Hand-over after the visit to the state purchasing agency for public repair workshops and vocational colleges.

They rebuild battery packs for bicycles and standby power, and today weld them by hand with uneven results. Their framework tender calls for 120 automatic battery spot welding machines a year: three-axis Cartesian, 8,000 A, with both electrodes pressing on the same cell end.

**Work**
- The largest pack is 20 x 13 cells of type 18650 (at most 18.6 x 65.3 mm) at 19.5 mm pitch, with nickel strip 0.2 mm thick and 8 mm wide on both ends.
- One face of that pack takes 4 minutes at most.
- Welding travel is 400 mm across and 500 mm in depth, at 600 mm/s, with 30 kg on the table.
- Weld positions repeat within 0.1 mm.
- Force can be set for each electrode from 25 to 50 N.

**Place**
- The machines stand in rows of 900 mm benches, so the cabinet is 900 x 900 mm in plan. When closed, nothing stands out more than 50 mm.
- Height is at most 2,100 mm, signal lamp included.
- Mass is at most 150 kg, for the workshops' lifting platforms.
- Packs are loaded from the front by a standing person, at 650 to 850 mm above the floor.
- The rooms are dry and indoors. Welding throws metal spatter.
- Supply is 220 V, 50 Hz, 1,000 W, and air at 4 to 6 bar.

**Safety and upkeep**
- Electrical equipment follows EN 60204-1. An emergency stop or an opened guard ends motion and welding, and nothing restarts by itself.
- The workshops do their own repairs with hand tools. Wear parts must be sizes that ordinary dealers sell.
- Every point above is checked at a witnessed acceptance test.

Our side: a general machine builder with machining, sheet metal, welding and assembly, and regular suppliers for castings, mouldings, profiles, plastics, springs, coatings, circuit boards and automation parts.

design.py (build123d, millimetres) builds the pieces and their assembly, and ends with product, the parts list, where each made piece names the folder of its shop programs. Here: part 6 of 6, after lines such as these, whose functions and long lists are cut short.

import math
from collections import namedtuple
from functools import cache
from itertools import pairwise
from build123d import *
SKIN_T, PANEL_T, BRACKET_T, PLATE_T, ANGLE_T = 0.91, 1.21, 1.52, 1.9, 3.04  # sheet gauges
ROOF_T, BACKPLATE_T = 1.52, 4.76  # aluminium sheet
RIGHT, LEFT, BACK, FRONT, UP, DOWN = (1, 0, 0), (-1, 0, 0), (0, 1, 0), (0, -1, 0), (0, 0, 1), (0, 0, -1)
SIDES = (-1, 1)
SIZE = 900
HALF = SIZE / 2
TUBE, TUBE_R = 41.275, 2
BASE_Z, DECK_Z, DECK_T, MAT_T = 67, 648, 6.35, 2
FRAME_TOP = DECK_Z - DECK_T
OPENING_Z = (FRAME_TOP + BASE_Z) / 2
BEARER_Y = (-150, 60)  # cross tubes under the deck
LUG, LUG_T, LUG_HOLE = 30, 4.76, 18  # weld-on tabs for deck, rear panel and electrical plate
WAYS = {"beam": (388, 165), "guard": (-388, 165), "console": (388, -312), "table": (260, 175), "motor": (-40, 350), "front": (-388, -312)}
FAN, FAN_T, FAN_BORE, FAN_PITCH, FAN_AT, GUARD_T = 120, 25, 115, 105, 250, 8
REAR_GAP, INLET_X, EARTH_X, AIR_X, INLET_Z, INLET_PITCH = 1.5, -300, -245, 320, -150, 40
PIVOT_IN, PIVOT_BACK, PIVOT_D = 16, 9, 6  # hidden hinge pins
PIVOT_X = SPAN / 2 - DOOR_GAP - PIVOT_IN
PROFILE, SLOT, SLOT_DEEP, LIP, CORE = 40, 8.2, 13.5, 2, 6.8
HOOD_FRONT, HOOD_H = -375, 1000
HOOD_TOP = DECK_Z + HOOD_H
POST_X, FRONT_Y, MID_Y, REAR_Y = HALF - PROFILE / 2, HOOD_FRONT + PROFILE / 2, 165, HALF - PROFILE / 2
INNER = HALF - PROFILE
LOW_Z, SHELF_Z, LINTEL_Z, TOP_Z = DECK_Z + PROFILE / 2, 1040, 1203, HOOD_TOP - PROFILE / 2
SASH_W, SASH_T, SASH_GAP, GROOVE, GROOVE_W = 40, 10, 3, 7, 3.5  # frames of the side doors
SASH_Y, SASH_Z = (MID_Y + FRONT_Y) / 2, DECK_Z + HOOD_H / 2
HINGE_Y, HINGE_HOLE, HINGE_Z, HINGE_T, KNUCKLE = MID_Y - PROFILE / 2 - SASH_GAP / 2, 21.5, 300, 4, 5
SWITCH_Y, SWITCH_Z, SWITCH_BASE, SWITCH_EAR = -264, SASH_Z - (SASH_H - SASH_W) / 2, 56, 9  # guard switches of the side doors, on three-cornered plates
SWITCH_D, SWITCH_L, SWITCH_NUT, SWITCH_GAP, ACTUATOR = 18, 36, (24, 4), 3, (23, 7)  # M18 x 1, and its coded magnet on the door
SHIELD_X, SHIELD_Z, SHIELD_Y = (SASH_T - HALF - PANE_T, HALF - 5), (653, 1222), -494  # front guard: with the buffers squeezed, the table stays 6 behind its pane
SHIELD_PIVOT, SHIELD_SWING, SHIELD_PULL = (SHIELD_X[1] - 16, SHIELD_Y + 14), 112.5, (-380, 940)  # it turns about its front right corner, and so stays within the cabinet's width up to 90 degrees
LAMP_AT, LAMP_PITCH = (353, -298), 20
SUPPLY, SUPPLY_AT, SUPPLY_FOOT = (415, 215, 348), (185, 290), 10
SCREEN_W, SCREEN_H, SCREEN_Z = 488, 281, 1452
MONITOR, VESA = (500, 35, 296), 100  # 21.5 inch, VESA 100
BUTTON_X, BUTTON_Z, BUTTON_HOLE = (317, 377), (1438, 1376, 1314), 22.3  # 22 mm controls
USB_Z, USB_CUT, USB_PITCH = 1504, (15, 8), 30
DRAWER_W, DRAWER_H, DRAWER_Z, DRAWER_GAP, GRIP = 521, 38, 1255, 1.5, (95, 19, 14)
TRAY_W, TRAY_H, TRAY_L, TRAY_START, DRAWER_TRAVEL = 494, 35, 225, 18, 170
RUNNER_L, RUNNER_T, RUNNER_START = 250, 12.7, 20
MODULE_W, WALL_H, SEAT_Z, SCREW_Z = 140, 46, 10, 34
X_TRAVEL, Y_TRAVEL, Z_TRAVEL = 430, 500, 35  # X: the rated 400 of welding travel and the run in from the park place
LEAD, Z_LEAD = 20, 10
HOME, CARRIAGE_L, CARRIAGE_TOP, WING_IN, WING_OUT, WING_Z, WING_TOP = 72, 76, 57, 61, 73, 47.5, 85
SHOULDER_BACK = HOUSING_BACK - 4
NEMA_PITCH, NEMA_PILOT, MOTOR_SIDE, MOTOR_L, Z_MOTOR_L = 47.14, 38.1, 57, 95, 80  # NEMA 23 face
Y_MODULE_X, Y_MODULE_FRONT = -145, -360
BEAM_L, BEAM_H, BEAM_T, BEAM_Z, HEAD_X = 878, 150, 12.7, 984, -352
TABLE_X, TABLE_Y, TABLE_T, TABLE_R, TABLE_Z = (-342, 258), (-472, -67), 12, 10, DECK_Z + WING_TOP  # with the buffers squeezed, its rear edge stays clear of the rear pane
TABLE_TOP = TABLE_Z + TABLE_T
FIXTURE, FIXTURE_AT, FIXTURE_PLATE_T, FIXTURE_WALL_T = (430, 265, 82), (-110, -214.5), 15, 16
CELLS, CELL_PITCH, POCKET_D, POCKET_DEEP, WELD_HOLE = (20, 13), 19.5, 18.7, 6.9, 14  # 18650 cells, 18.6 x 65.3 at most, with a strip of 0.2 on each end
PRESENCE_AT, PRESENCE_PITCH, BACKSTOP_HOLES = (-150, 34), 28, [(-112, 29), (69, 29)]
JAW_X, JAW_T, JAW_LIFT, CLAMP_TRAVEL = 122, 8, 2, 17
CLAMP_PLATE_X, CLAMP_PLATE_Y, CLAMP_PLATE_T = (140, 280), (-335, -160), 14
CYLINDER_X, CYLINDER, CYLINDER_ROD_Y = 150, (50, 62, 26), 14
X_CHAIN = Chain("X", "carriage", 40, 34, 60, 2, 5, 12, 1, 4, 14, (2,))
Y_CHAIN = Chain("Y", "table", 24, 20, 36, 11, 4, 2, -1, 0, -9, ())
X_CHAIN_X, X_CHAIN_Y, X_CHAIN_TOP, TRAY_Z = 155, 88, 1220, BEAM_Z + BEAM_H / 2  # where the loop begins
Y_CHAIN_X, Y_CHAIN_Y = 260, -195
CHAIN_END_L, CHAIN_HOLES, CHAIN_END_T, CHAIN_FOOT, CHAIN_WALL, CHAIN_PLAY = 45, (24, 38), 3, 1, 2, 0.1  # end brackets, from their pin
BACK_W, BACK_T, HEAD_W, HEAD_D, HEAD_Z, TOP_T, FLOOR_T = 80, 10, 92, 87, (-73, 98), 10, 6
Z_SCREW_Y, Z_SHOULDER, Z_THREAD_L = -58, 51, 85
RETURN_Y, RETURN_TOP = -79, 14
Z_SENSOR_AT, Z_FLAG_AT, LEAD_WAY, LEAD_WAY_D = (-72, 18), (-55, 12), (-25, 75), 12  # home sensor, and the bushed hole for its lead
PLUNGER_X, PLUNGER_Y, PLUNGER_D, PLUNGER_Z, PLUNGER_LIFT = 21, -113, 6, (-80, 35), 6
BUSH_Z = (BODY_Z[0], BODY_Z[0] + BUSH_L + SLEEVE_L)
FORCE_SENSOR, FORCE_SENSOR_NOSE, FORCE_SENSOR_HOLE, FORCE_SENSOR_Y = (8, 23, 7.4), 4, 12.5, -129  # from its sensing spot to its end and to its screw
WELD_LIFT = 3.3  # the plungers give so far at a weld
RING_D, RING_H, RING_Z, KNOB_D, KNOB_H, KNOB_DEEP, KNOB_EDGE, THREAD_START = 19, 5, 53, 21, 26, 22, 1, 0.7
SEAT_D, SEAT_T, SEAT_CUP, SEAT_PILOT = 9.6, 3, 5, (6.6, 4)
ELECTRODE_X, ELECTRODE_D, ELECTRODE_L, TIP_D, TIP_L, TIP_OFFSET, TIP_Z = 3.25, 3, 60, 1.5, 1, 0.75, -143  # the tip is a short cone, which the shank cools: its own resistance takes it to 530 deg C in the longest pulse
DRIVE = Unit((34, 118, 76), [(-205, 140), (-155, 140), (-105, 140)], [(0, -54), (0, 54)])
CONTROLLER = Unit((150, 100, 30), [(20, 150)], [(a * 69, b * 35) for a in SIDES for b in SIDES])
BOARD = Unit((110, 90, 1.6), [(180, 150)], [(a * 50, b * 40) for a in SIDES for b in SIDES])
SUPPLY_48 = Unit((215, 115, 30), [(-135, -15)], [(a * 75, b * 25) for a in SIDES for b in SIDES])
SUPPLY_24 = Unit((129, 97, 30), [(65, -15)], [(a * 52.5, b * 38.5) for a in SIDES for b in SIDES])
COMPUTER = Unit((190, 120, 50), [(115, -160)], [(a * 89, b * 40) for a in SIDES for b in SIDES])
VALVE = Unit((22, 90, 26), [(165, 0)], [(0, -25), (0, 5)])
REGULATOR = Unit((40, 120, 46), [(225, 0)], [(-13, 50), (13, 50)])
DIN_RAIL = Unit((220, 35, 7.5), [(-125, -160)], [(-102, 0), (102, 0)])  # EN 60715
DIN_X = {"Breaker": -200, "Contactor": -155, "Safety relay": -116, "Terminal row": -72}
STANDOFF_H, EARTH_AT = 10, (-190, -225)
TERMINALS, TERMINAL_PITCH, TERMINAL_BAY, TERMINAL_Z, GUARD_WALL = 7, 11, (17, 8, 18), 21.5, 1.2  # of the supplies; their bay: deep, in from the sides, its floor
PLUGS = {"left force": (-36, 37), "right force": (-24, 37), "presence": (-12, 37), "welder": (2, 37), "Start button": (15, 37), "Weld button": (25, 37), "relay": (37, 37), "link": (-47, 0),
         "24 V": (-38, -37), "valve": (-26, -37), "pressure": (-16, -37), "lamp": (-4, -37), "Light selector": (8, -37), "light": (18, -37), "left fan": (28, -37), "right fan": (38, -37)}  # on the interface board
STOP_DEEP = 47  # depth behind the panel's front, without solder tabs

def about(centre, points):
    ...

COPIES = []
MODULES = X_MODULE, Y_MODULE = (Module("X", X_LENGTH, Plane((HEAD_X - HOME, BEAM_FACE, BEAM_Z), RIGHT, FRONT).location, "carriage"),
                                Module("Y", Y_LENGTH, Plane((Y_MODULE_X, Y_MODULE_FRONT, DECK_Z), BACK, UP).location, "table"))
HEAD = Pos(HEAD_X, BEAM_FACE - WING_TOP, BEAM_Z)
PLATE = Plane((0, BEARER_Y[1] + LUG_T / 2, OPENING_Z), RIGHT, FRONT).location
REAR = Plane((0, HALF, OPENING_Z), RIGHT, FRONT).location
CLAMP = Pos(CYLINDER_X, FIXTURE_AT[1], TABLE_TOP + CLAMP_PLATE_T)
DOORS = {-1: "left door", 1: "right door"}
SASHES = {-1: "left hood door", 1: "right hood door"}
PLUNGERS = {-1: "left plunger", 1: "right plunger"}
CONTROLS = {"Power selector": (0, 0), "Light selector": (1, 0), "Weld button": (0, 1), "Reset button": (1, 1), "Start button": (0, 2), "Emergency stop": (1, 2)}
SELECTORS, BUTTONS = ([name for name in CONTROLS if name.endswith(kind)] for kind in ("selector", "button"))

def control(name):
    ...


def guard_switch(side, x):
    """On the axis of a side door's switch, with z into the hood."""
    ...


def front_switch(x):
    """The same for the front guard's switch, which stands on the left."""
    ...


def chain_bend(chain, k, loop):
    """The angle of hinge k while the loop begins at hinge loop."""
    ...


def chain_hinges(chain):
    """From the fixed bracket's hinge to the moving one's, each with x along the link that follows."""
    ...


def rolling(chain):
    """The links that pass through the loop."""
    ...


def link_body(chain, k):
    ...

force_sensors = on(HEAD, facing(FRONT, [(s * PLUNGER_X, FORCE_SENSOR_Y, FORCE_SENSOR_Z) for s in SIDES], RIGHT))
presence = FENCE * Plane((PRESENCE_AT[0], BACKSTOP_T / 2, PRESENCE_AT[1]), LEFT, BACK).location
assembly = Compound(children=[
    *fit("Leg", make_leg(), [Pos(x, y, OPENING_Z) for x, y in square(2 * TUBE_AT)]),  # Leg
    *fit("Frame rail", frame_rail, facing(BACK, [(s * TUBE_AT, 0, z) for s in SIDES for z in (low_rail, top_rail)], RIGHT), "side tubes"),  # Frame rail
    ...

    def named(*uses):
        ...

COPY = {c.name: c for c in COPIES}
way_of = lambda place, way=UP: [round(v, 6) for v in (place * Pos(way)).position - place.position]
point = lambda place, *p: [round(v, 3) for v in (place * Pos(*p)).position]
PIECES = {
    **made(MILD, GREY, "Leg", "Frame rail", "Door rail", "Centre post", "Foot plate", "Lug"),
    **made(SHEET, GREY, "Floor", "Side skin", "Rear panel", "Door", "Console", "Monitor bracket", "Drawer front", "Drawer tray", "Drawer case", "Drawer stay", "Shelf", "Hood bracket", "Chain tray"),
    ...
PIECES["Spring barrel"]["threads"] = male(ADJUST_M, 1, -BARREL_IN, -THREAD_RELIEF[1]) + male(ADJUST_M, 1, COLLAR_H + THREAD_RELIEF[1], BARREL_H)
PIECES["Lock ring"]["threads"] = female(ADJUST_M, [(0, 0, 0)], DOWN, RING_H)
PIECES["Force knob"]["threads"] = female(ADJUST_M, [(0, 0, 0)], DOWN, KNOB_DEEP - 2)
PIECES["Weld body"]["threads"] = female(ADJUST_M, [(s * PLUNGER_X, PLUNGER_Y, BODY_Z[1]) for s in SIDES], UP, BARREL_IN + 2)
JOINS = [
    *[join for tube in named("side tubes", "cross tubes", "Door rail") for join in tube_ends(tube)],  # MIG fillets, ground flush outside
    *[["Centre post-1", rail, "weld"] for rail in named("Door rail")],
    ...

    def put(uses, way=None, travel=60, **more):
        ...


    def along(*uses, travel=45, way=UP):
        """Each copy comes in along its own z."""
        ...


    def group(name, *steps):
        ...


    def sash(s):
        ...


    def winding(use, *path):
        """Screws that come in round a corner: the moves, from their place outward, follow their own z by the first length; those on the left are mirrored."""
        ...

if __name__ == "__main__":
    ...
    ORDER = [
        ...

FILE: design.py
        *group("drawer", put("Drawer tray"), put("Drawer front", FRONT), along("runners", way=DOWN), along("tray screws", "Keyboard", "Mouse")), *put("@drawer", FRONT, 290), *winding("runner screws", 15, (0, 100, 0), (0, 0, 450)),
        *group("roof", put("Roof"), along("lamp", "lamp screws")), *put("@roof", UP), *along("roof screws"),
        *put("Rear pane", BACK), *put("Side pane-1", LEFT), *put("Side pane-2", RIGHT), *along("pane screws"),
        *[step for n in DOORS.values() for step in group(n, put(f"{n} Door"), along(f"{n} stud", f"{n} tag", f"{n} tag nut", f"{n} Door pull")) + put(f"@{n}", FRONT)], *put("Door washer", FRONT), *along("Pivot screw", travel=25),
        *group("rear panel", put("Rear panel"), along("Mains inlet", "inlet screws", "inlet nuts", "earth screw", "panel earth tag", "earth nut", "Air union", "Union nut")), *put("@rear panel", BACK), *along("rear panel screws"),
        *group("fixture", put("Fixture plate-1"), put("Fixture wall", UP), along("Cross dowel", "Fixture pin"), put("Fixture plate-2", UP), along("fixture screws")), *put("@fixture", FRONT, 400),
        # the front guard's pivot screws come in through the hood's open right side, so the side doors are hung last
        *along("Guard catch"),
        *group("guard cheek", put("Guard cheek"), along("guard rivet nuts")), *put("@guard cheek", RIGHT), *along("guard hinge screws"),
        *group("front guard", put("Front guard"), along("front guard pull", "front guard magnet", "front guard magnet screw", "front guard magnet nut", "front guard strike", "front guard strike screw", "front guard strike nut")),
        *put("@front guard", FRONT, 200), *put("guard washers", FRONT), *winding("Guard pivot", 100, (-60, 0, 0), (0, 300, 0), (200, 0, 0)),
        *[step for s, n in SASHES.items() for step in sash(s) + put(f"@{n}", (s, 0, 0))], *along("hinge screws"),
    ]

    def laid(d, corners, body="frame"):
        """Straight runs between the corners, and bends of four diameters."""
        points = [Vector(p) for p in corners]
        ways = [(b - a).normalized() for a, b in zip(points, points[1:])]
        needs = [0, *(4 * d * math.tan(math.radians(u.get_angle(v)) / 2) for u, v in zip(ways, ways[1:])), 0]
        room = [min(1, 0.98 * (b - a).length / (m + n or 1)) for a, b, m, n in zip(points, points[1:], needs, needs[1:])]
        stops = [(points[0], ways[0])]
        for k in range(1, len(ways)):
            reach = needs[k] * min(room[k - 1:k + 1])
            stops += [(points[k] - ways[k - 1] * reach, ways[k - 1]), (points[k] + ways[k] * reach, ways[k])]
        return [[body, [round(v, 2) for v in p], [round(v, 4) for v in way]] for p, way in [*stops, (points[-1], ways[-1])]]

    def cable(d, *runs, finish="black rubber"):
        return {"d": d, "finish": finish, "through": [stop for run in runs for stop in run]}

    def in_chain(chain, lane):
        hinges = chain_hinges(chain)
        return [[link_body(chain, k), point(hinges[k], chain.pitch / 2, lane, 0), way_of(hinges[k], RIGHT)] for k in rolling(chain)]

    def on_units(*points):
        return [point(PLATE, *p) for p in points]

    def plug(name):
        return (*about(BOARD.at[0], [PLUGS[name]])[0], STANDOFF_H + BOARD.size[2])

    def rising(terminal, lane):
        """A terminal is a point, or a list of the points by which its wire leaves a cover."""
        way = terminal if isinstance(terminal, list) else [terminal]
        return [*way, (*way[-1][:2], lane)]

    def jumper(d, a, b, lane, finish="blue rubber"):
        """From one terminal on the electrical plate to another, at the height lane above it."""
        out, back = rising(a, lane), rising(b, lane)[::-1]
        (x0, y0, _), (x1, y1, _) = out[-1], back[0]
        corner = [(x1, y0, lane)] if min(abs(x0 - x1), abs(y0 - y1)) > 8 * d else []
        return cable(d, laid(d, on_units(*out, *corner, *back)), finish=finish)

    def in_bundle(k, *corners):
        """The k-th of the cables that run side by side: three in the middle, nine round them, and a thin wire each at the core and outside."""
        r, angle = (4.5, math.radians(120 * k)) if k < 3 else (10 * (k < 12), math.radians(40 * k)) if k < 13 else (12.6, math.radians(100))
        return [(x + r * math.cos(angle), y + r * math.sin(angle), z + r * math.cos(angle + 1)) for x, y, z in corners]

    def to_deck(way, k, terminal, lane):
        """From a terminal up to the harness, round the plate's edge and to the corner under one of the deck's holes."""
        (x, y), front = WAYS[way], point(PLATE, 0, 0, lane)[1]
        past = {"table": 290, "motor": -290}.get(way, x)
        (past, _, z), *rest = in_bundle(k, (past, front, HARNESS_Z), *([(past, y - 70, HARNESS_Z)] if past != x else []), (x, y, HARNESS_Z))
        return [*on_units(terminal, (*terminal[:2], lane)), (terminal[0], front, z), (past, front, z), *rest]

    def to_beam(k, terminal, lane, z):
        return to_deck("beam", k, terminal, lane) + in_bundle(k, (*WAYS["beam"], z))

    def to_head(d, k, terminal, lane, chain_lane, *runs):
        y, z = X_CHAIN_Y + chain_lane, X_ENTRY[2]
        behind = in_bundle(k, (-75, 205, BEHIND_BEAM_Z), (-75, 205, z + 25))
        return cable(d, laid(d, [*to_beam(k, terminal, lane, BEHIND_BEAM_Z), *behind, (behind[1][0], y, z), (X_ENTRY[0], y, z)]), in_chain(X_CHAIN, chain_lane), *runs)

    def from_chain(d, chain, lane, start, *corners):
        """Out of the moving end, from so far before the last hinge."""
        end = chain_hinges(chain)[-1]
        return laid(d, [point(end, -start, lane, 0), point(end, corners[0], lane, 0), *corners[1:]], chain.body)

    def to_welder(d, k, terminal, lane, z):
        return cable(d, laid(d, to_beam(k, terminal, lane, BEHIND_BEAM_Z) + in_bundle(k, (-85, 215, BEHIND_BEAM_Z), (-85, 215, 1085), (-145, 215, 1135), (-95, 215, z)) + [(SUPPLY_AT[0] - SUPPLY[0] / 2, *in_bundle(k, (0, 215, z))[0][1:])]))

    def to_table(d, k, terminal, lane, chain_lane, *corners, finish="black rubber"):
        x, z = Y_CHAIN_X + chain_lane, Y_ENTRY[2]
        run = [*to_deck("table", k, terminal, lane)[:-1], (x, WAYS["table"][1] + 4, HARNESS_Z), (x, WAYS["table"][1] + 4, z + 2), (x, Y_ENTRY[1] + CHAIN_END_L, z)]
        return cable(d, laid(d, run), in_chain(Y_CHAIN, chain_lane), from_chain(d, Y_CHAIN, chain_lane, 0, *corners), finish=finish)

    def to_console(d, k, terminal, lane, z, *corners, finish="black rubber"):
        duct = (INNER + 10, FRONT_Y + PROFILE)
        return cable(d, laid(d, to_deck("console", k, terminal, lane) + in_bundle(k, (*WAYS["console"], DECK_Z + 42), (*duct, DECK_Z + 72), (*duct, z)) + list(corners)), finish=finish)

    def to_panel(d, k, terminal, lane, x, depth, z):
        """Into the back of a unit in the console."""
        return to_console(d, k, terminal, lane, 1322, *in_bundle(k, (INNER + 10, -235, 1380)), (x, -265, z), (x, HOOD_FRONT + depth, z))

    def to_control(k, name, terminal, lane):
        column, line = CONTROLS[name]
        return to_panel(4, k, terminal, lane, BUTTON_X[column], STOP_DEEP if name == "Emergency stop" else 48, BUTTON_Z[line])

    def to_guard(s, way, lane):
        """Up through the deck, and forward along the low side rail to a door's switch."""
        back = point(guard_switch(s, HALF - SASH_T - ACTUATOR[1] - SWITCH_GAP)[0], 0, 0, SWITCH_L)
        rail, loop = s * (INNER - 5), back[0] - 16 * s
        return cable(3, laid(3, [*to_deck(way, 12, relay_screw(s, -2), lane), (*WAYS[way], LOW_Z), (rail, 110, LOW_Z), (rail, -120, LOW_Z), (loop, -170, LOW_Z + 25), (loop, SWITCH_Y, SWITCH_Z), back]))

    def to_front_guard(lane):
        """Up through the deck behind the left front post, to the front guard's switch."""
        x, y, z = point(front_switch(HALF - SASH_T - ACTUATOR[1] - SWITCH_GAP)[0], 0, 0, SWITCH_L)
        return cable(3, laid(3, [*to_deck("front", 12, relay_screw(0, -2), lane), (*WAYS["front"], z - 60), (x + 16, y, z), (x, y, z)]))

    def lug_end(name, m, out=0):
        """The mouth of a tube lug, or a point in line with it."""
        return point(COPY[name].place, m + 20.4 + out, 0, {5: 5.3, 6: 6.3, 8: 6.8}[m])

    def tag_end(use, k=0, out=0):
        return point(COPY[named(use)[k]].place, 24.3 + out, 0, 2.3)

    def door_bond(s, k):
        """It climbs along the hinge line, where the door only twists it."""
        (x, y, z), door = tag_end("frame tags", k), DOORS[s]
        pivot = (s * (PIVOT_X - 8), PIVOT_BACK - HALF)
        return cable(3, laid(3, [(x, y, z), (x, y, z + 30), (x, pivot[1], z + 60), (*pivot, z + 90), (*pivot, z + 110)]), laid(3, [tag_end(f"{door} tag", out=15), tag_end(f"{door} tag")], door), finish=EARTH)

    def weld_cable(k, lug, chain_lane, leaves, *corners):
        y, z, end = X_CHAIN_Y + chain_lane, X_ENTRY[2], lug_end(lug, 6)
        drop = point(chain_hinges(X_CHAIN)[-1], leaves, chain_lane, 72)
        return cable(WELD_D, laid(WELD_D, [lug_end(f"Cable lug M8-{k}", 8), lug_end(f"Cable lug M8-{k}", 8, 48), *corners, (corners[-1][0], y, z), (X_ENTRY[0], y, z)]), in_chain(X_CHAIN, chain_lane),
                     from_chain(WELD_D, X_CHAIN, chain_lane, 150, leaves, drop, lug_end(lug, 6, 30), end))

    def braid(s, bar_lug, holder_lug):
        top, (x, y, z) = lug_end(bar_lug, 6), lug_end(holder_lug, 5)
        return cable(8, laid(8, [top, lug_end(bar_lug, 6, 85), (top[0], y - 22, z + 45)], "carriage")[:-1], laid(8, [(x, y, z + 4), (x, y, z)], PLUNGERS[s])[1:], finish="#5a1c1c rubber")

    def force_lead(s):
        """It rises from a loop, which takes up the weld stroke."""
        x, y, z = point(force_sensors[s > 0], 0, FORCE_SENSOR[1] - FORCE_SENSOR_NOSE, FORCE_SENSOR[2] / 2)
        return laid(3, [(HEAD_X - 48 - 2 * s, y, z + 8), (HEAD_X - 48 - 2 * s, y, z + 24 + 2 * s), (x, y, z + 24 + 2 * s), (x, y, z)], "slide")

    HARNESS_Z, BEHIND_BEAM_Z, WINDOW_Z, WELD_D = FRAME_TOP - TUBE - 18, 990, 897, 13
    X_ENTRY, Y_ENTRY = (point(chain_hinges(c)[0], 0, 0, 0) for c in (X_CHAIN, Y_CHAIN))
    Y_EXIT, AIR_RISE_Y = point(chain_hinges(Y_CHAIN)[-1], 0, 0, 0), TABLE_Y[1] - 5  # the air tubes rise beside the table, and the presence switch's lead in its rounded corner
    drive_plug = lambda axis, k: (DRIVE.at["YXZ".index(axis)][0], DRIVE.at[0][1] + 28 * k, DRIVE.size[2] + 10)
    controller_plug = lambda k, edge=1: (CONTROLLER.at[0][0] - 50 + 11 * k, CONTROLLER.at[0][1] + 42 * edge, CONTROLLER.size[2] + 10)
    pc_port = lambda k: (COMPUTER.at[0][0] - 72 + 19.5 * k, COMPUTER.at[0][1] + 45, COMPUTER.size[2])
    supply_screw = lambda unit, k: [(unit.at[0][0] - unit.size[0] / 2 + x, unit.at[0][1] + TERMINAL_PITCH * (k - TERMINALS // 2), TERMINAL_Z) for x in (TERMINAL_BAY[1], -14)]
    din_screw = lambda name, x, y, depth: (DIN_X[name] + x, DIN_RAIL.at[0][1] + y, depth)
    relay_screw = lambda column, line: din_screw("Safety relay", 7 * column, math.copysign(53 - 11 * abs(line), line), 84)
    motor_outlet = lambda name, length, k, out=0: point(COPY[name].place, 4 * k, -MOTOR_SIDE / 2 - 9 - out, 10.5 - length)
    sensor_lead = lambda name, out=0: point(COPY[name].place, 0, -8 - out, 4)
    MAINS, EARTH, AIR = "grey rubber", "#7ab020 rubber", "#16161a plastic"

    # Mains, 220 V 10 A: inlet and filter - C10 breaker - terminals (3 x 1.5 mm2).
    #   Every mains terminal is safe against fingers (IP2X): those on the DIN rail are sunk, those of the two supplies lie under covers.
    #   Earth, 2.5 mm2, each wire on a stud or screw of its own, on bare metal: rear panel, electrical plate, frame, hood, console; from the frame to both doors.
    #   The hood's tag lies on a serrated washer; its members are masked where they meet, and the slot nuts' ribs bite through the anodising.
    #   Live with the inlet's switch: 24 V supply and monitor. Through the contactor: 48 V supply and welding supply (800 W, its charging limited to 440 W).
    # 48 V, 7.3 A: three 5.6 A closed-loop drives (2 x 1.5 mm2). X and Y motors 4 A, Z motor 3 A: a 4 x 0.75 mm2 lead and a screened encoder lead each.
    #   The steppers have no brakes; the return spring balances the Z slide, so that it stays where it is without power.
    # 24 V, 4.5 A: computer (1.5 A), motion controller, safety relay and contactor coil, interface board (2 A fuse).
    #   Motion controller: step and direction to the drives; inputs for the limit and home sensors of X and Y and the home sensor of Z; Ethernet to the computer; a ribbon to the board.
    #   Soft limits end X and Y at their travel, with ramps of 3 m/s2: the table with 30 kg then takes 163 N, and the fixture stays put. The axes home at 100 mm/s, which stops 2 past a limit.
    #   A run past a limit at full speed is braked over the 6 mm of free run and ends in the buffers. The first force signal ends the Z stroke 1.3 later, 2.7 short of the plungers' stops.
    #   Board inputs: two force sensors, presence switch, pressure switch, start and weld buttons, the welding supply's "good weld", the safety relay's "ready".
    #   Board outputs: clamp valve, three colours of the tower lamp, weld trigger; 24 V for the two fans (the left one blows in, the right one out) and, through its selector, the work light.
    #   Board plugs, one kind for each pin-out: VH 2 supply; XH 2 contacts, XH 3 sensors, XH 4 safety relay, XH 5 welding supply; PH 2 fans, PH 3 work light, PH 4 tower lamp; XA 2 light selector; Micro-Fit 2 valve.
    # Stop circuit, category 1: the emergency stop and the three guard switches lie in series in both channels of the safety relay; the power selector is in its supply.
    #   An instant contact takes "ready" from the controller, which ends the program and brakes the axes in 0.2 s. After 0.3 s one delayed contact drops the contactor;
    #   the other takes the 24 V from the drives' enable inputs, the weld trigger and the clamp valve, whose spring opens the jaw.
    #   The relay closes again only when the Reset button, in series with the contactor's mirror contact, is pressed and let go; nothing moves before Start is pressed, and the axes then home.
    # Welding, up to 8000 A for up to 9.9 ms, which takes 13 V in this loop of 1.6 milliohm: output posts - two 35 mm2 cables in the X chain - terminal bars - 25 mm2 braids - holders - electrodes.
    #   The two cables lie against each other in one braided sleeve, which takes their thrust; the screened signal leads run beyond the chain's separators. All are tied to the combs at both ends.
    # Air, 5 bar: rear union - regulator - 5/2 valve - two 6 mm tubes in the Y chain - clamp cylinder.
    CABLES = [
        cable(7, laid(7, on_units((INLET_X, INLET_Z, BEARER_Y[1] + LUG_T / 2 - HALF + 45), (INLET_X, INLET_Z, 35), (INLET_X, -92, 35), din_screw("Breaker", 0, 68, 35), din_screw("Breaker", 0, 41, 35))), finish=MAINS),
        jumper(5, din_screw("Breaker", 0, -33, 52), din_screw("Terminal row", -22, -26, 36), 115, MAINS),
        jumper(5, din_screw("Terminal row", -13, -26, 36), din_screw("Contactor", 0, -31, 66), 122, MAINS),
        jumper(5, din_screw("Contactor", -14, 31, 66), supply_screw(SUPPLY_48, 0), 90, MAINS),
        jumper(5, din_screw("Terminal row", 22, 26, 36), supply_screw(SUPPLY_24, 0), 60, MAINS),
        cable(3, laid(3, on_units(din_screw("Terminal row", 22, -31, 20), (DIN_X["Terminal row"] + 22, EARTH_AT[1], 20), (EARTH_AT[0] + 50, EARTH_AT[1], 2.3), (EARTH_AT[0] + 24.3, EARTH_AT[1], 2.3))), finish=EARTH),
        cable(3, laid(3, [point(REAR, x, INLET_Z + y, z) for x, y, z in ((EARTH_X, 24.3, SKIN_T + 2.3), (EARTH_X, 45, SKIN_T + 2.3), (EARTH_X, 45, 70), (INLET_X, 15, 70), (INLET_X, 15, 45))]), finish=EARTH),
        cable(3, laid(3, [tag_end("frame tags", out=DIN_RAIL.at[0][1] - 31 + OPENING_Z - tag_end("frame tags")[2]), tag_end("frame tags")]), finish=EARTH), door_bond(-1, 1), door_bond(1, 2),
        *[jumper(4, supply_screw(SUPPLY_48, 6 - k), drive_plug(axis, -1), 105, "red rubber") for k, axis in enumerate("YXZ")],
        *[jumper(4, controller_plug(k, -1), (*about(drive_plug(axis, 1), [(0, 6)])[0], DRIVE.size[2] + 10), 104 + 5 * k, MAINS) for k, axis in enumerate("ZXY")],
        jumper(4, supply_screw(SUPPLY_24, 6), controller_plug(4, -1), 60), jumper(4, supply_screw(SUPPLY_24, 5), plug("24 V"), 66), jumper(4, supply_screw(SUPPLY_24, 4), pc_port(0), 72),
        jumper(4, supply_screw(SUPPLY_24, 3), relay_screw(1, 1), 105), jumper(4, relay_screw(-1, 1), din_screw("Contactor", 14, 31, 66), 100), jumper(4, relay_screw(0, 1), plug("relay"), 130),
        *[jumper(3, relay_screw(k - 1, 2), (*about(drive_plug(axis, 1), [(0, -6)])[0], DRIVE.size[2] + 10), 182 + 4 * k) for k, axis in enumerate("YXZ")],
        to_guard(-1, "guard", 194), to_guard(1, "beam", 198), to_front_guard(202),
        jumper(5, pc_port(1), controller_plug(7, -1), 78, MAINS), jumper(5, controller_plug(9, -1), plug("link"), 62, MAINS),
        jumper(4, plug("valve"), (VALVE.at[0][0], 30, VALVE.size[2] + 14), 56), jumper(3, plug("pressure"), (REGULATOR.at[0][0] - 17, 17, REGULATOR.size[2]), 75),
        *[cable(3, laid(3, [*on_units(plug(name), (*plug(name)[:2], 135)), (s * (HALF - 14), *point(PLATE, 0, plug(name)[1], 135)[1:]), (s * (HALF - 14), s * FAN_AT, point(PLATE, *plug(name))[2]), (s * (HALF - 14), s * FAN_AT, OPENING_Z + FAN / 2)]))
          for s, name in zip(SIDES, ("left fan", "right fan"))],
        cable(6, laid(6, [(AIR_X, HALF - 22, OPENING_Z + INLET_Z), *on_units((AIR_X, INLET_Z, 25), (AIR_X, 2, 25), (REGULATOR.at[0][0] + REGULATOR.size[0] / 2, 2, 25))]), finish=AIR),
        cable(6, laid(6, on_units((REGULATOR.at[0][0] - REGULATOR.size[0] / 2, -5, 15), (VALVE.at[0][0] + VALVE.size[0] / 2, -5, 15))), finish=AIR),
        # Y axis and table
        *[cable(d, laid(d, [*to_deck("motor", k, drive_plug("Y", k), 125 + 8 * k), in_bundle(k, (*WAYS["motor"], DECK_Z + SCREW_Z))[0], motor_outlet("Axis motor-2", MOTOR_L, 2 * k - 1, 65), motor_outlet("Axis motor-2", MOTOR_L, 2 * k - 1)])) for k, d in enumerate((6, 5))],
        *[cable(3, laid(3, [*to_deck("motor", 3 + k, controller_plug(k), 58 + 4 * k), *in_bundle(3 + k, (*WAYS["motor"], DECK_Z + 22)), (Y_MODULE_X + 80 + 4 * k, 290, DECK_Z + 14), sensor_lead(name, 16), sensor_lead(name)])) for k, name in enumerate(named("Y sensors"))],
        *[to_table(6, k, (VALVE.at[0][0], y, VALVE.size[2] + 12), 84 + 7 * k, lane, AIR_RISE_Y - Y_EXIT[1], (Y_CHAIN_X + lane, AIR_RISE_Y, TABLE_TOP + 22), (Y_CHAIN_X + lane, CLAMP_PLATE_Y[1], TABLE_TOP + 22), point(COPY[name].place, 55, 0, 10), point(COPY[name].place, 17, 0, 10), finish=AIR)
          for k, (name, y, lane) in enumerate(zip(named("Speed elbow"), (-37, -10), (4, 10.4)))],
        to_table(3, 2, plug("presence"), 50, -4, TABLE_Y[1] - Y_EXIT[1], (Y_CHAIN_X - 4, TABLE_Y[1], TABLE_TOP + PRESENCE_AT[1]), point(presence, -40, 0, TABLE_Y[1] - presence.position.Y), point(presence, -19, 0, 1.5)),
        # X axis
        *[cable(d, laid(d, [*to_beam(k, drive_plug("X", k), 112 + 8 * k, WINDOW_Z), in_bundle(k, (WAYS["beam"][0], 122, WINDOW_Z))[0], motor_outlet("Axis motor-1", MOTOR_L, 2 * k - 1, 50), motor_outlet("Axis motor-1", MOTOR_L, 2 * k - 1)])) for k, d in enumerate((6, 5))],
        *[cable(3, laid(3, [*to_beam(6 + k, controller_plug(3 + k), 58 + 4 * k, WINDOW_Z), *in_bundle(6 + k, (WAYS["beam"][0], 124, WINDOW_Z)), sensor_lead(name, 13 + 4 * k), sensor_lead(name)])) for k, name in enumerate(named("X sensors"))],
        # head
        *[to_head(d, 3 + k, drive_plug("Z", k), 140 + 8 * k, lane, from_chain(d, X_CHAIN, lane, 150, 103 - 7 * k, motor_outlet("Z motor-1", Z_MOTOR_L, 2 * k - 1, 38 - 7 * k), motor_outlet("Z motor-1", Z_MOTOR_L, 2 * k - 1))) for k, (d, lane) in enumerate(((6, 12), (5, 6)))],
        to_head(3, 5, controller_plug(6), 70, 23.5, from_chain(3, X_CHAIN, 23.5, 150, 78, point(HEAD, -60, LEAD_WAY[0], 150), point(HEAD, -60, *LEAD_WAY), point(HEAD, -29, *LEAD_WAY), sensor_lead("Axis sensor-7", 20), sensor_lead("Axis sensor-7"))),
        *[to_head(3, 9 + k, plug(name), 42 + 4 * k, lane, from_chain(3, X_CHAIN, lane, 150, 73 - 4 * k, point(HEAD, -52 + k, -30, 120), point(HEAD, -53 - 4 * k, -84, 90), point(HEAD, -54 - 4 * k, -86, 30)), force_lead(s))
          for k, (s, name, lane) in enumerate(zip(SIDES, ("left force", "right force"), (20.2, 16.9)))],
        # welding supply and welding circuit
        to_welder(7, 2, din_screw("Contactor", 0, 31, 66), 160, 1215), to_welder(5, 11, plug("welder"), 54, 1195),
        weld_cable(1, "Cable lug M6-3", -6, -69, (180, 158, 1084), (-20, 158, 1084), (-100, 158, 1118)), weld_cable(2, "Cable lug M6-1", -19, 97, (190, 173, 1070), (-25, 173, 1070), (-85, 188, 1075), (-140, 188, 1079)),
        braid(-1, "Cable lug M6-2", "Cable lug M5-1"), braid(1, "Cable lug M6-4", "Cable lug M5-2"),
        # console
        to_panel(6, 0, din_screw("Terminal row", 4, 26, 36), 168, 170, PANEL_T + MONITOR[1], SCREEN_Z - 15), to_panel(6, 1, pc_port(3), 98, 130, PANEL_T + MONITOR[1], SCREEN_Z - 15),
        *[to_panel(4, 3 + k, pc_port(4 + k), 104 + 5 * k, x, PANEL_T + 28, USB_Z) for k, x in enumerate(BUTTON_X)],
        *[to_control(k, name, plug(name), lane) for k, name, lane in ((6, "Weld button", 30), (8, "Start button", 40), (9, "Light selector", 45))],
        to_control(10, "Power selector", relay_screw(-1, -1), 150), to_control(7, "Reset button", relay_screw(0, -1), 144), to_control(11, "Emergency stop", relay_screw(1, -1), 156),
        to_console(3, 12, din_screw("Terminal row", 13, 26, 36), 176, 1530, tag_end("hood tag", out=30), tag_end("hood tag"), finish=EARTH),
        to_console(3, 13, din_screw("Terminal row", -4, 26, 36), 172, 1530, tag_end("console tag", out=50), tag_end("console tag"), finish=EARTH),
        to_console(5, 2, plug("lamp"), 72, 1560, (*LAMP_AT, 1595), (*LAMP_AT, HOOD_TOP + ROOF_T)),
        to_console(4, 5, plug("light"), 78, LINTEL_Z, (INNER + 10, -297, LINTEL_Z + 4), (INNER + 10, -270, LINTEL_Z), (215, -270, LINTEL_Z), (215, FRONT_Y + PROFILE / 2 + 14, LINTEL_Z)),
    ]

    # ------------------------------------------------------------ axes
    def slide_joint(name, on_body, moves, at, axis, travel, **more):
        return {"name": name, "type": "slide", "on": on_body, "moves": moves, "at": list(at), "axis": list(axis), "range": [0, travel], **more}

    def hinge_joint(name, on_body, at, axis, **more):
        return {"name": name, "type": "hinge", "on": on_body, "moves": name, "at": list(at), "axis": list(axis), **more}

    def drive(joint, by, holding, lead, speed):
        """A stepper gives a third of its holding torque at speed; the ball screw passes on nine tenths."""
        peak = holding * 2 * math.pi * 0.9 / (lead / 1000)
        return {"joint": joint, "by": by, "rated": int(peak / 3), "peak": int(peak), "speed": speed}

    def chain_joints(chain):
        hinges, bend = chain_hinges(chain), 180 / chain.bend
        return [hinge_joint(link_body(chain, k), link_body(chain, k - 1), point(hinges[k], 0, 0, 0), way_of(hinges[k], FRONT), limp=True, range=[-drawn - 0.5, bend - drawn + 0.5])
                for k in rolling(chain) for drawn in [chain_bend(chain, k, chain.lower)]]

    def chain_loop(chain):
        k = rolling(chain)[-1]
        return {"between": [link_body(chain, k), chain.body], "at": point(chain_hinges(chain)[k + 1], 0, 0, 0), "axis": way_of(chain_hinges(chain)[k], FRONT)}

    def on_stops(chain, travel):
        """At this travel every link lies on one of its stops, but for the two that enter and leave the loop."""
        loop = math.floor(chain.lower + chain.way * travel / (2 * chain.pitch))
        return {link_body(chain, k): chain_bend(chain, k, loop) - chain_bend(chain, k, chain.lower) for k in rolling(chain) if k not in (loop, loop + chain.bend)}

    def traverse(start, end):
        """A straight run of X and Y, as fast as speed and ramp allow, in one step for each link that rolls over."""
        axes = list(zip((X_CHAIN, Y_CHAIN), start, end))
        cuts = sorted({0, 1, *((at - a) / (b - a) for c, a, b in axes for at in range(0, Y_TRAVEL, 2 * c.pitch) if min(a, b) < at < max(a, b))})
        run = max(abs(b - a) for c, a, b in axes)
        top = min(SPEED, math.sqrt(RAMP * run))
        seconds = top / RAMP + run / top
        return [{"move": {name: value for c, a, b in axes for name, value in {c.axis: a + (b - a) * v, **on_stops(c, a + (b - a) * (u + v) / 2)}.items()}, "seconds": seconds * (v - u), "steady": True}
                for u, v in zip(cuts, cuts[1:])]

    def weld():
        return [{"move": {"Z": TOUCH}, "seconds": 0.15}, {"move": {"Z": TOUCH + WELD_LIFT, **dict.fromkeys(PLUNGERS.values(), WELD_LIFT)}, "seconds": 0.08},
                {"move": {"Z": TOUCH, **dict.fromkeys(PLUNGERS.values(), 0)}, "seconds": 0.08}, {"move": {"Z": 0}, "seconds": 0.15}]

    TIPS = point(HEAD, 0, PLUNGER_Y, TIP_Z)
    TOUCH = TIPS[2] - (TABLE_TOP + FIXTURE[2] - FIXTURE_PLATE_T + POCKET_DEEP)  # down to a cell's end
    cell = lambda column, line: (FIXTURE_AT[0] + (column - (CELLS[0] - 1) / 2) * CELL_PITCH - TIPS[0], TIPS[1] - FIXTURE_AT[1] + (line - (CELLS[1] - 1) / 2) * CELL_PITCH)
    ROUTE = [(0, 0), *(cell(*at) for at in ((0, 0), (1, 0), (2, 0), (19, 6), (19, 12)))]
    SPEED, RAMP = 600, 3000
    DOOR_SWING, SASH_SWING = 129, 171

    product = {
        "name": "Automatic battery spot welding machine, three-axis Cartesian robot, 8000 A",
        "yearly": 120,
        "pieces": PIECES,
        "bodies": {body: [c.name for c in COPIES if c.body == body] for body in dict.fromkeys(c.body for c in COPIES)},
        "joins": JOINS,

        "joints": [
            slide_joint("Y", "frame", "table", point(Y_MODULE.place, HOME, 0, SCREW_Z), BACK, Y_TRAVEL),
            slide_joint("X", "frame", "carriage", point(X_MODULE.place, HOME, 0, SCREW_Z), RIGHT, X_TRAVEL),
            slide_joint("Z", "carriage", "slide", point(HEAD, 0, Z_SCREW_Y, 0), DOWN, Z_TRAVEL),
            slide_joint("clamp", "table", "jaw", point(CLAMP, 0, 0, CYLINDER[2] / 2), LEFT, CLAMP_TRAVEL),
            *[hinge_joint(f"{m.name} screw", "frame", point(m.place, m.length - SHOULDER_BACK, 0, SCREW_Z), way_of(m.place, RIGHT)) for m in MODULES],
            hinge_joint("Z screw", "carriage", point(HEAD, 0, Z_SCREW_Y, Z_SHOULDER), DOWN),
            *[slide_joint(n, "slide", n, point(HEAD, s * PLUNGER_X, PLUNGER_Y, BUSH_Z[1]), UP, PLUNGER_LIFT) for s, n in PLUNGERS.items()],
            slide_joint("drawer", "frame", "drawer", (0, HOOD_FRONT + RUNNER_START, DRAWER_Z), FRONT, DRAWER_TRAVEL, holds_by="hand"),  # the slides' own detents hold it shut
            *[hinge_joint(n, "frame", (s * PIVOT_X, PIVOT_BACK - HALF, OPENING_Z), (0, 0, s), range=[0, DOOR_SWING], holds_by="hand") for s, n in DOORS.items()],  # magnetic catches hold them shut
            *[hinge_joint(n, "frame", (s * (HALF + KNUCKLE), HINGE_Y, SASH_Z), (0, 0, s), range=[0, SASH_SWING], holds_by="hand") for s, n in SASHES.items()],  # magnetic catches hold them shut
            hinge_joint("front guard", "frame", (*SHIELD_PIVOT, sum(SHIELD_Z) / 2), UP, range=[0, SHIELD_SWING], holds_by="hand"),  # a pot magnet holds it shut; open, its pane meets the cheek's front edge
            *[hinge_joint(n, "frame", point(control(n)[0], 0, 0, 0), BACK, range=[-90, 0], holds_by=named(n)) for n in SELECTORS],
            *chain_joints(X_CHAIN), *chain_joints(Y_CHAIN),
        ],
        "loops": [chain_loop(X_CHAIN), chain_loop(Y_CHAIN)],
        "stops": [*[{"joint": n, "at": at, "between": [f"Stop pin-{k + 1}", "Weld body-1"]} for k, n in enumerate(PLUNGERS.values()) for at in (0, PLUNGER_LIFT)],
                  *[{"joint": "drawer", "at": at, "between": ["Drawer slide runner-1", "Drawer slide-1"]} for at in (0, DRAWER_TRAVEL)],
                  *[{"joint": n, "at": 0, "between": [f"Door-{k + 1}", f"Magnetic catch-{k + 1}"]} for k, n in enumerate(DOORS.values())],
                  *[{"joint": n, "at": 0, "between": [f"Catch strike-{k + 1}", f"Magnetic catch-{k + 3}"]} for k, n in enumerate(SASHES.values())],
                  {"joint": "front guard", "at": 0, "between": [*named("front guard strike"), "Guard catch-1"]}],
        "couples": [{"follows": f"{n} screw", "drive": n, "ratio": -360 / lead, "between": [f"{n} ball screw-1", f"{n} ball nut-1"], "unit": True} for n, lead in (("X", LEAD), ("Y", LEAD), ("Z", Z_LEAD))],
        "drives": [drive("X", named("X motor"), 1.9, LEAD, SPEED), drive("Y", named("Y motor"), 1.9, LEAD, SPEED), drive("Z", named("Z motor"), 1.2, Z_LEAD, 250),
                   {"joint": "clamp", "by": named("cylinder"), "rated": 150, "peak": 200, "speed": 100}],
        "tools": [{"on": "Table-1", "at": [*FIXTURE_AT, TABLE_TOP], "payload_kg": 30}, {"on": "Electrode-2", "at": point(HEAD, ELECTRODE_X - TIP_OFFSET, PLUNGER_Y, TIP_Z), "payload_kg": 0}],
        "springs": [*[{"copy": f"Force spring-{k + 1}", "from": [n, point(HEAD, s * PLUNGER_X, PLUNGER_Y, PLUNGER_Z[1] + SEAT_T)], "to": ["slide", point(HEAD, s * PLUNGER_X, PLUNGER_Y, RING_Z + RING_H + KNOB_DEEP)]}
                      for k, (s, n) in enumerate(PLUNGERS.items())],
                    {"copy": "Return spring-1", "from": ["carriage", point(HEAD, 0, RETURN_Y, HEAD_Z[0])], "to": ["slide", point(HEAD, 0, RETURN_Y, RETURN_TOP)]}],
        "cables": CABLES,
        "order": ORDER,
        "show": [{"move": {"clamp": CLAMP_TRAVEL}, "seconds": 0.3}, *[step for start, end in zip(ROUTE, ROUTE[1:]) for step in traverse(start, end) + weld()],
                 *traverse(ROUTE[-1], (0, Y_TRAVEL)), *traverse((0, Y_TRAVEL), ROUTE[0]), {"move": {"clamp": 0}, "seconds": 0.3}],
        "carries": [{"on": ["Table-1"], "newtons": 300}],
        "spec": {"grams": 150000, "size": [SIZE, SIZE, None], "volts": 220, "watts": 1000},
    }
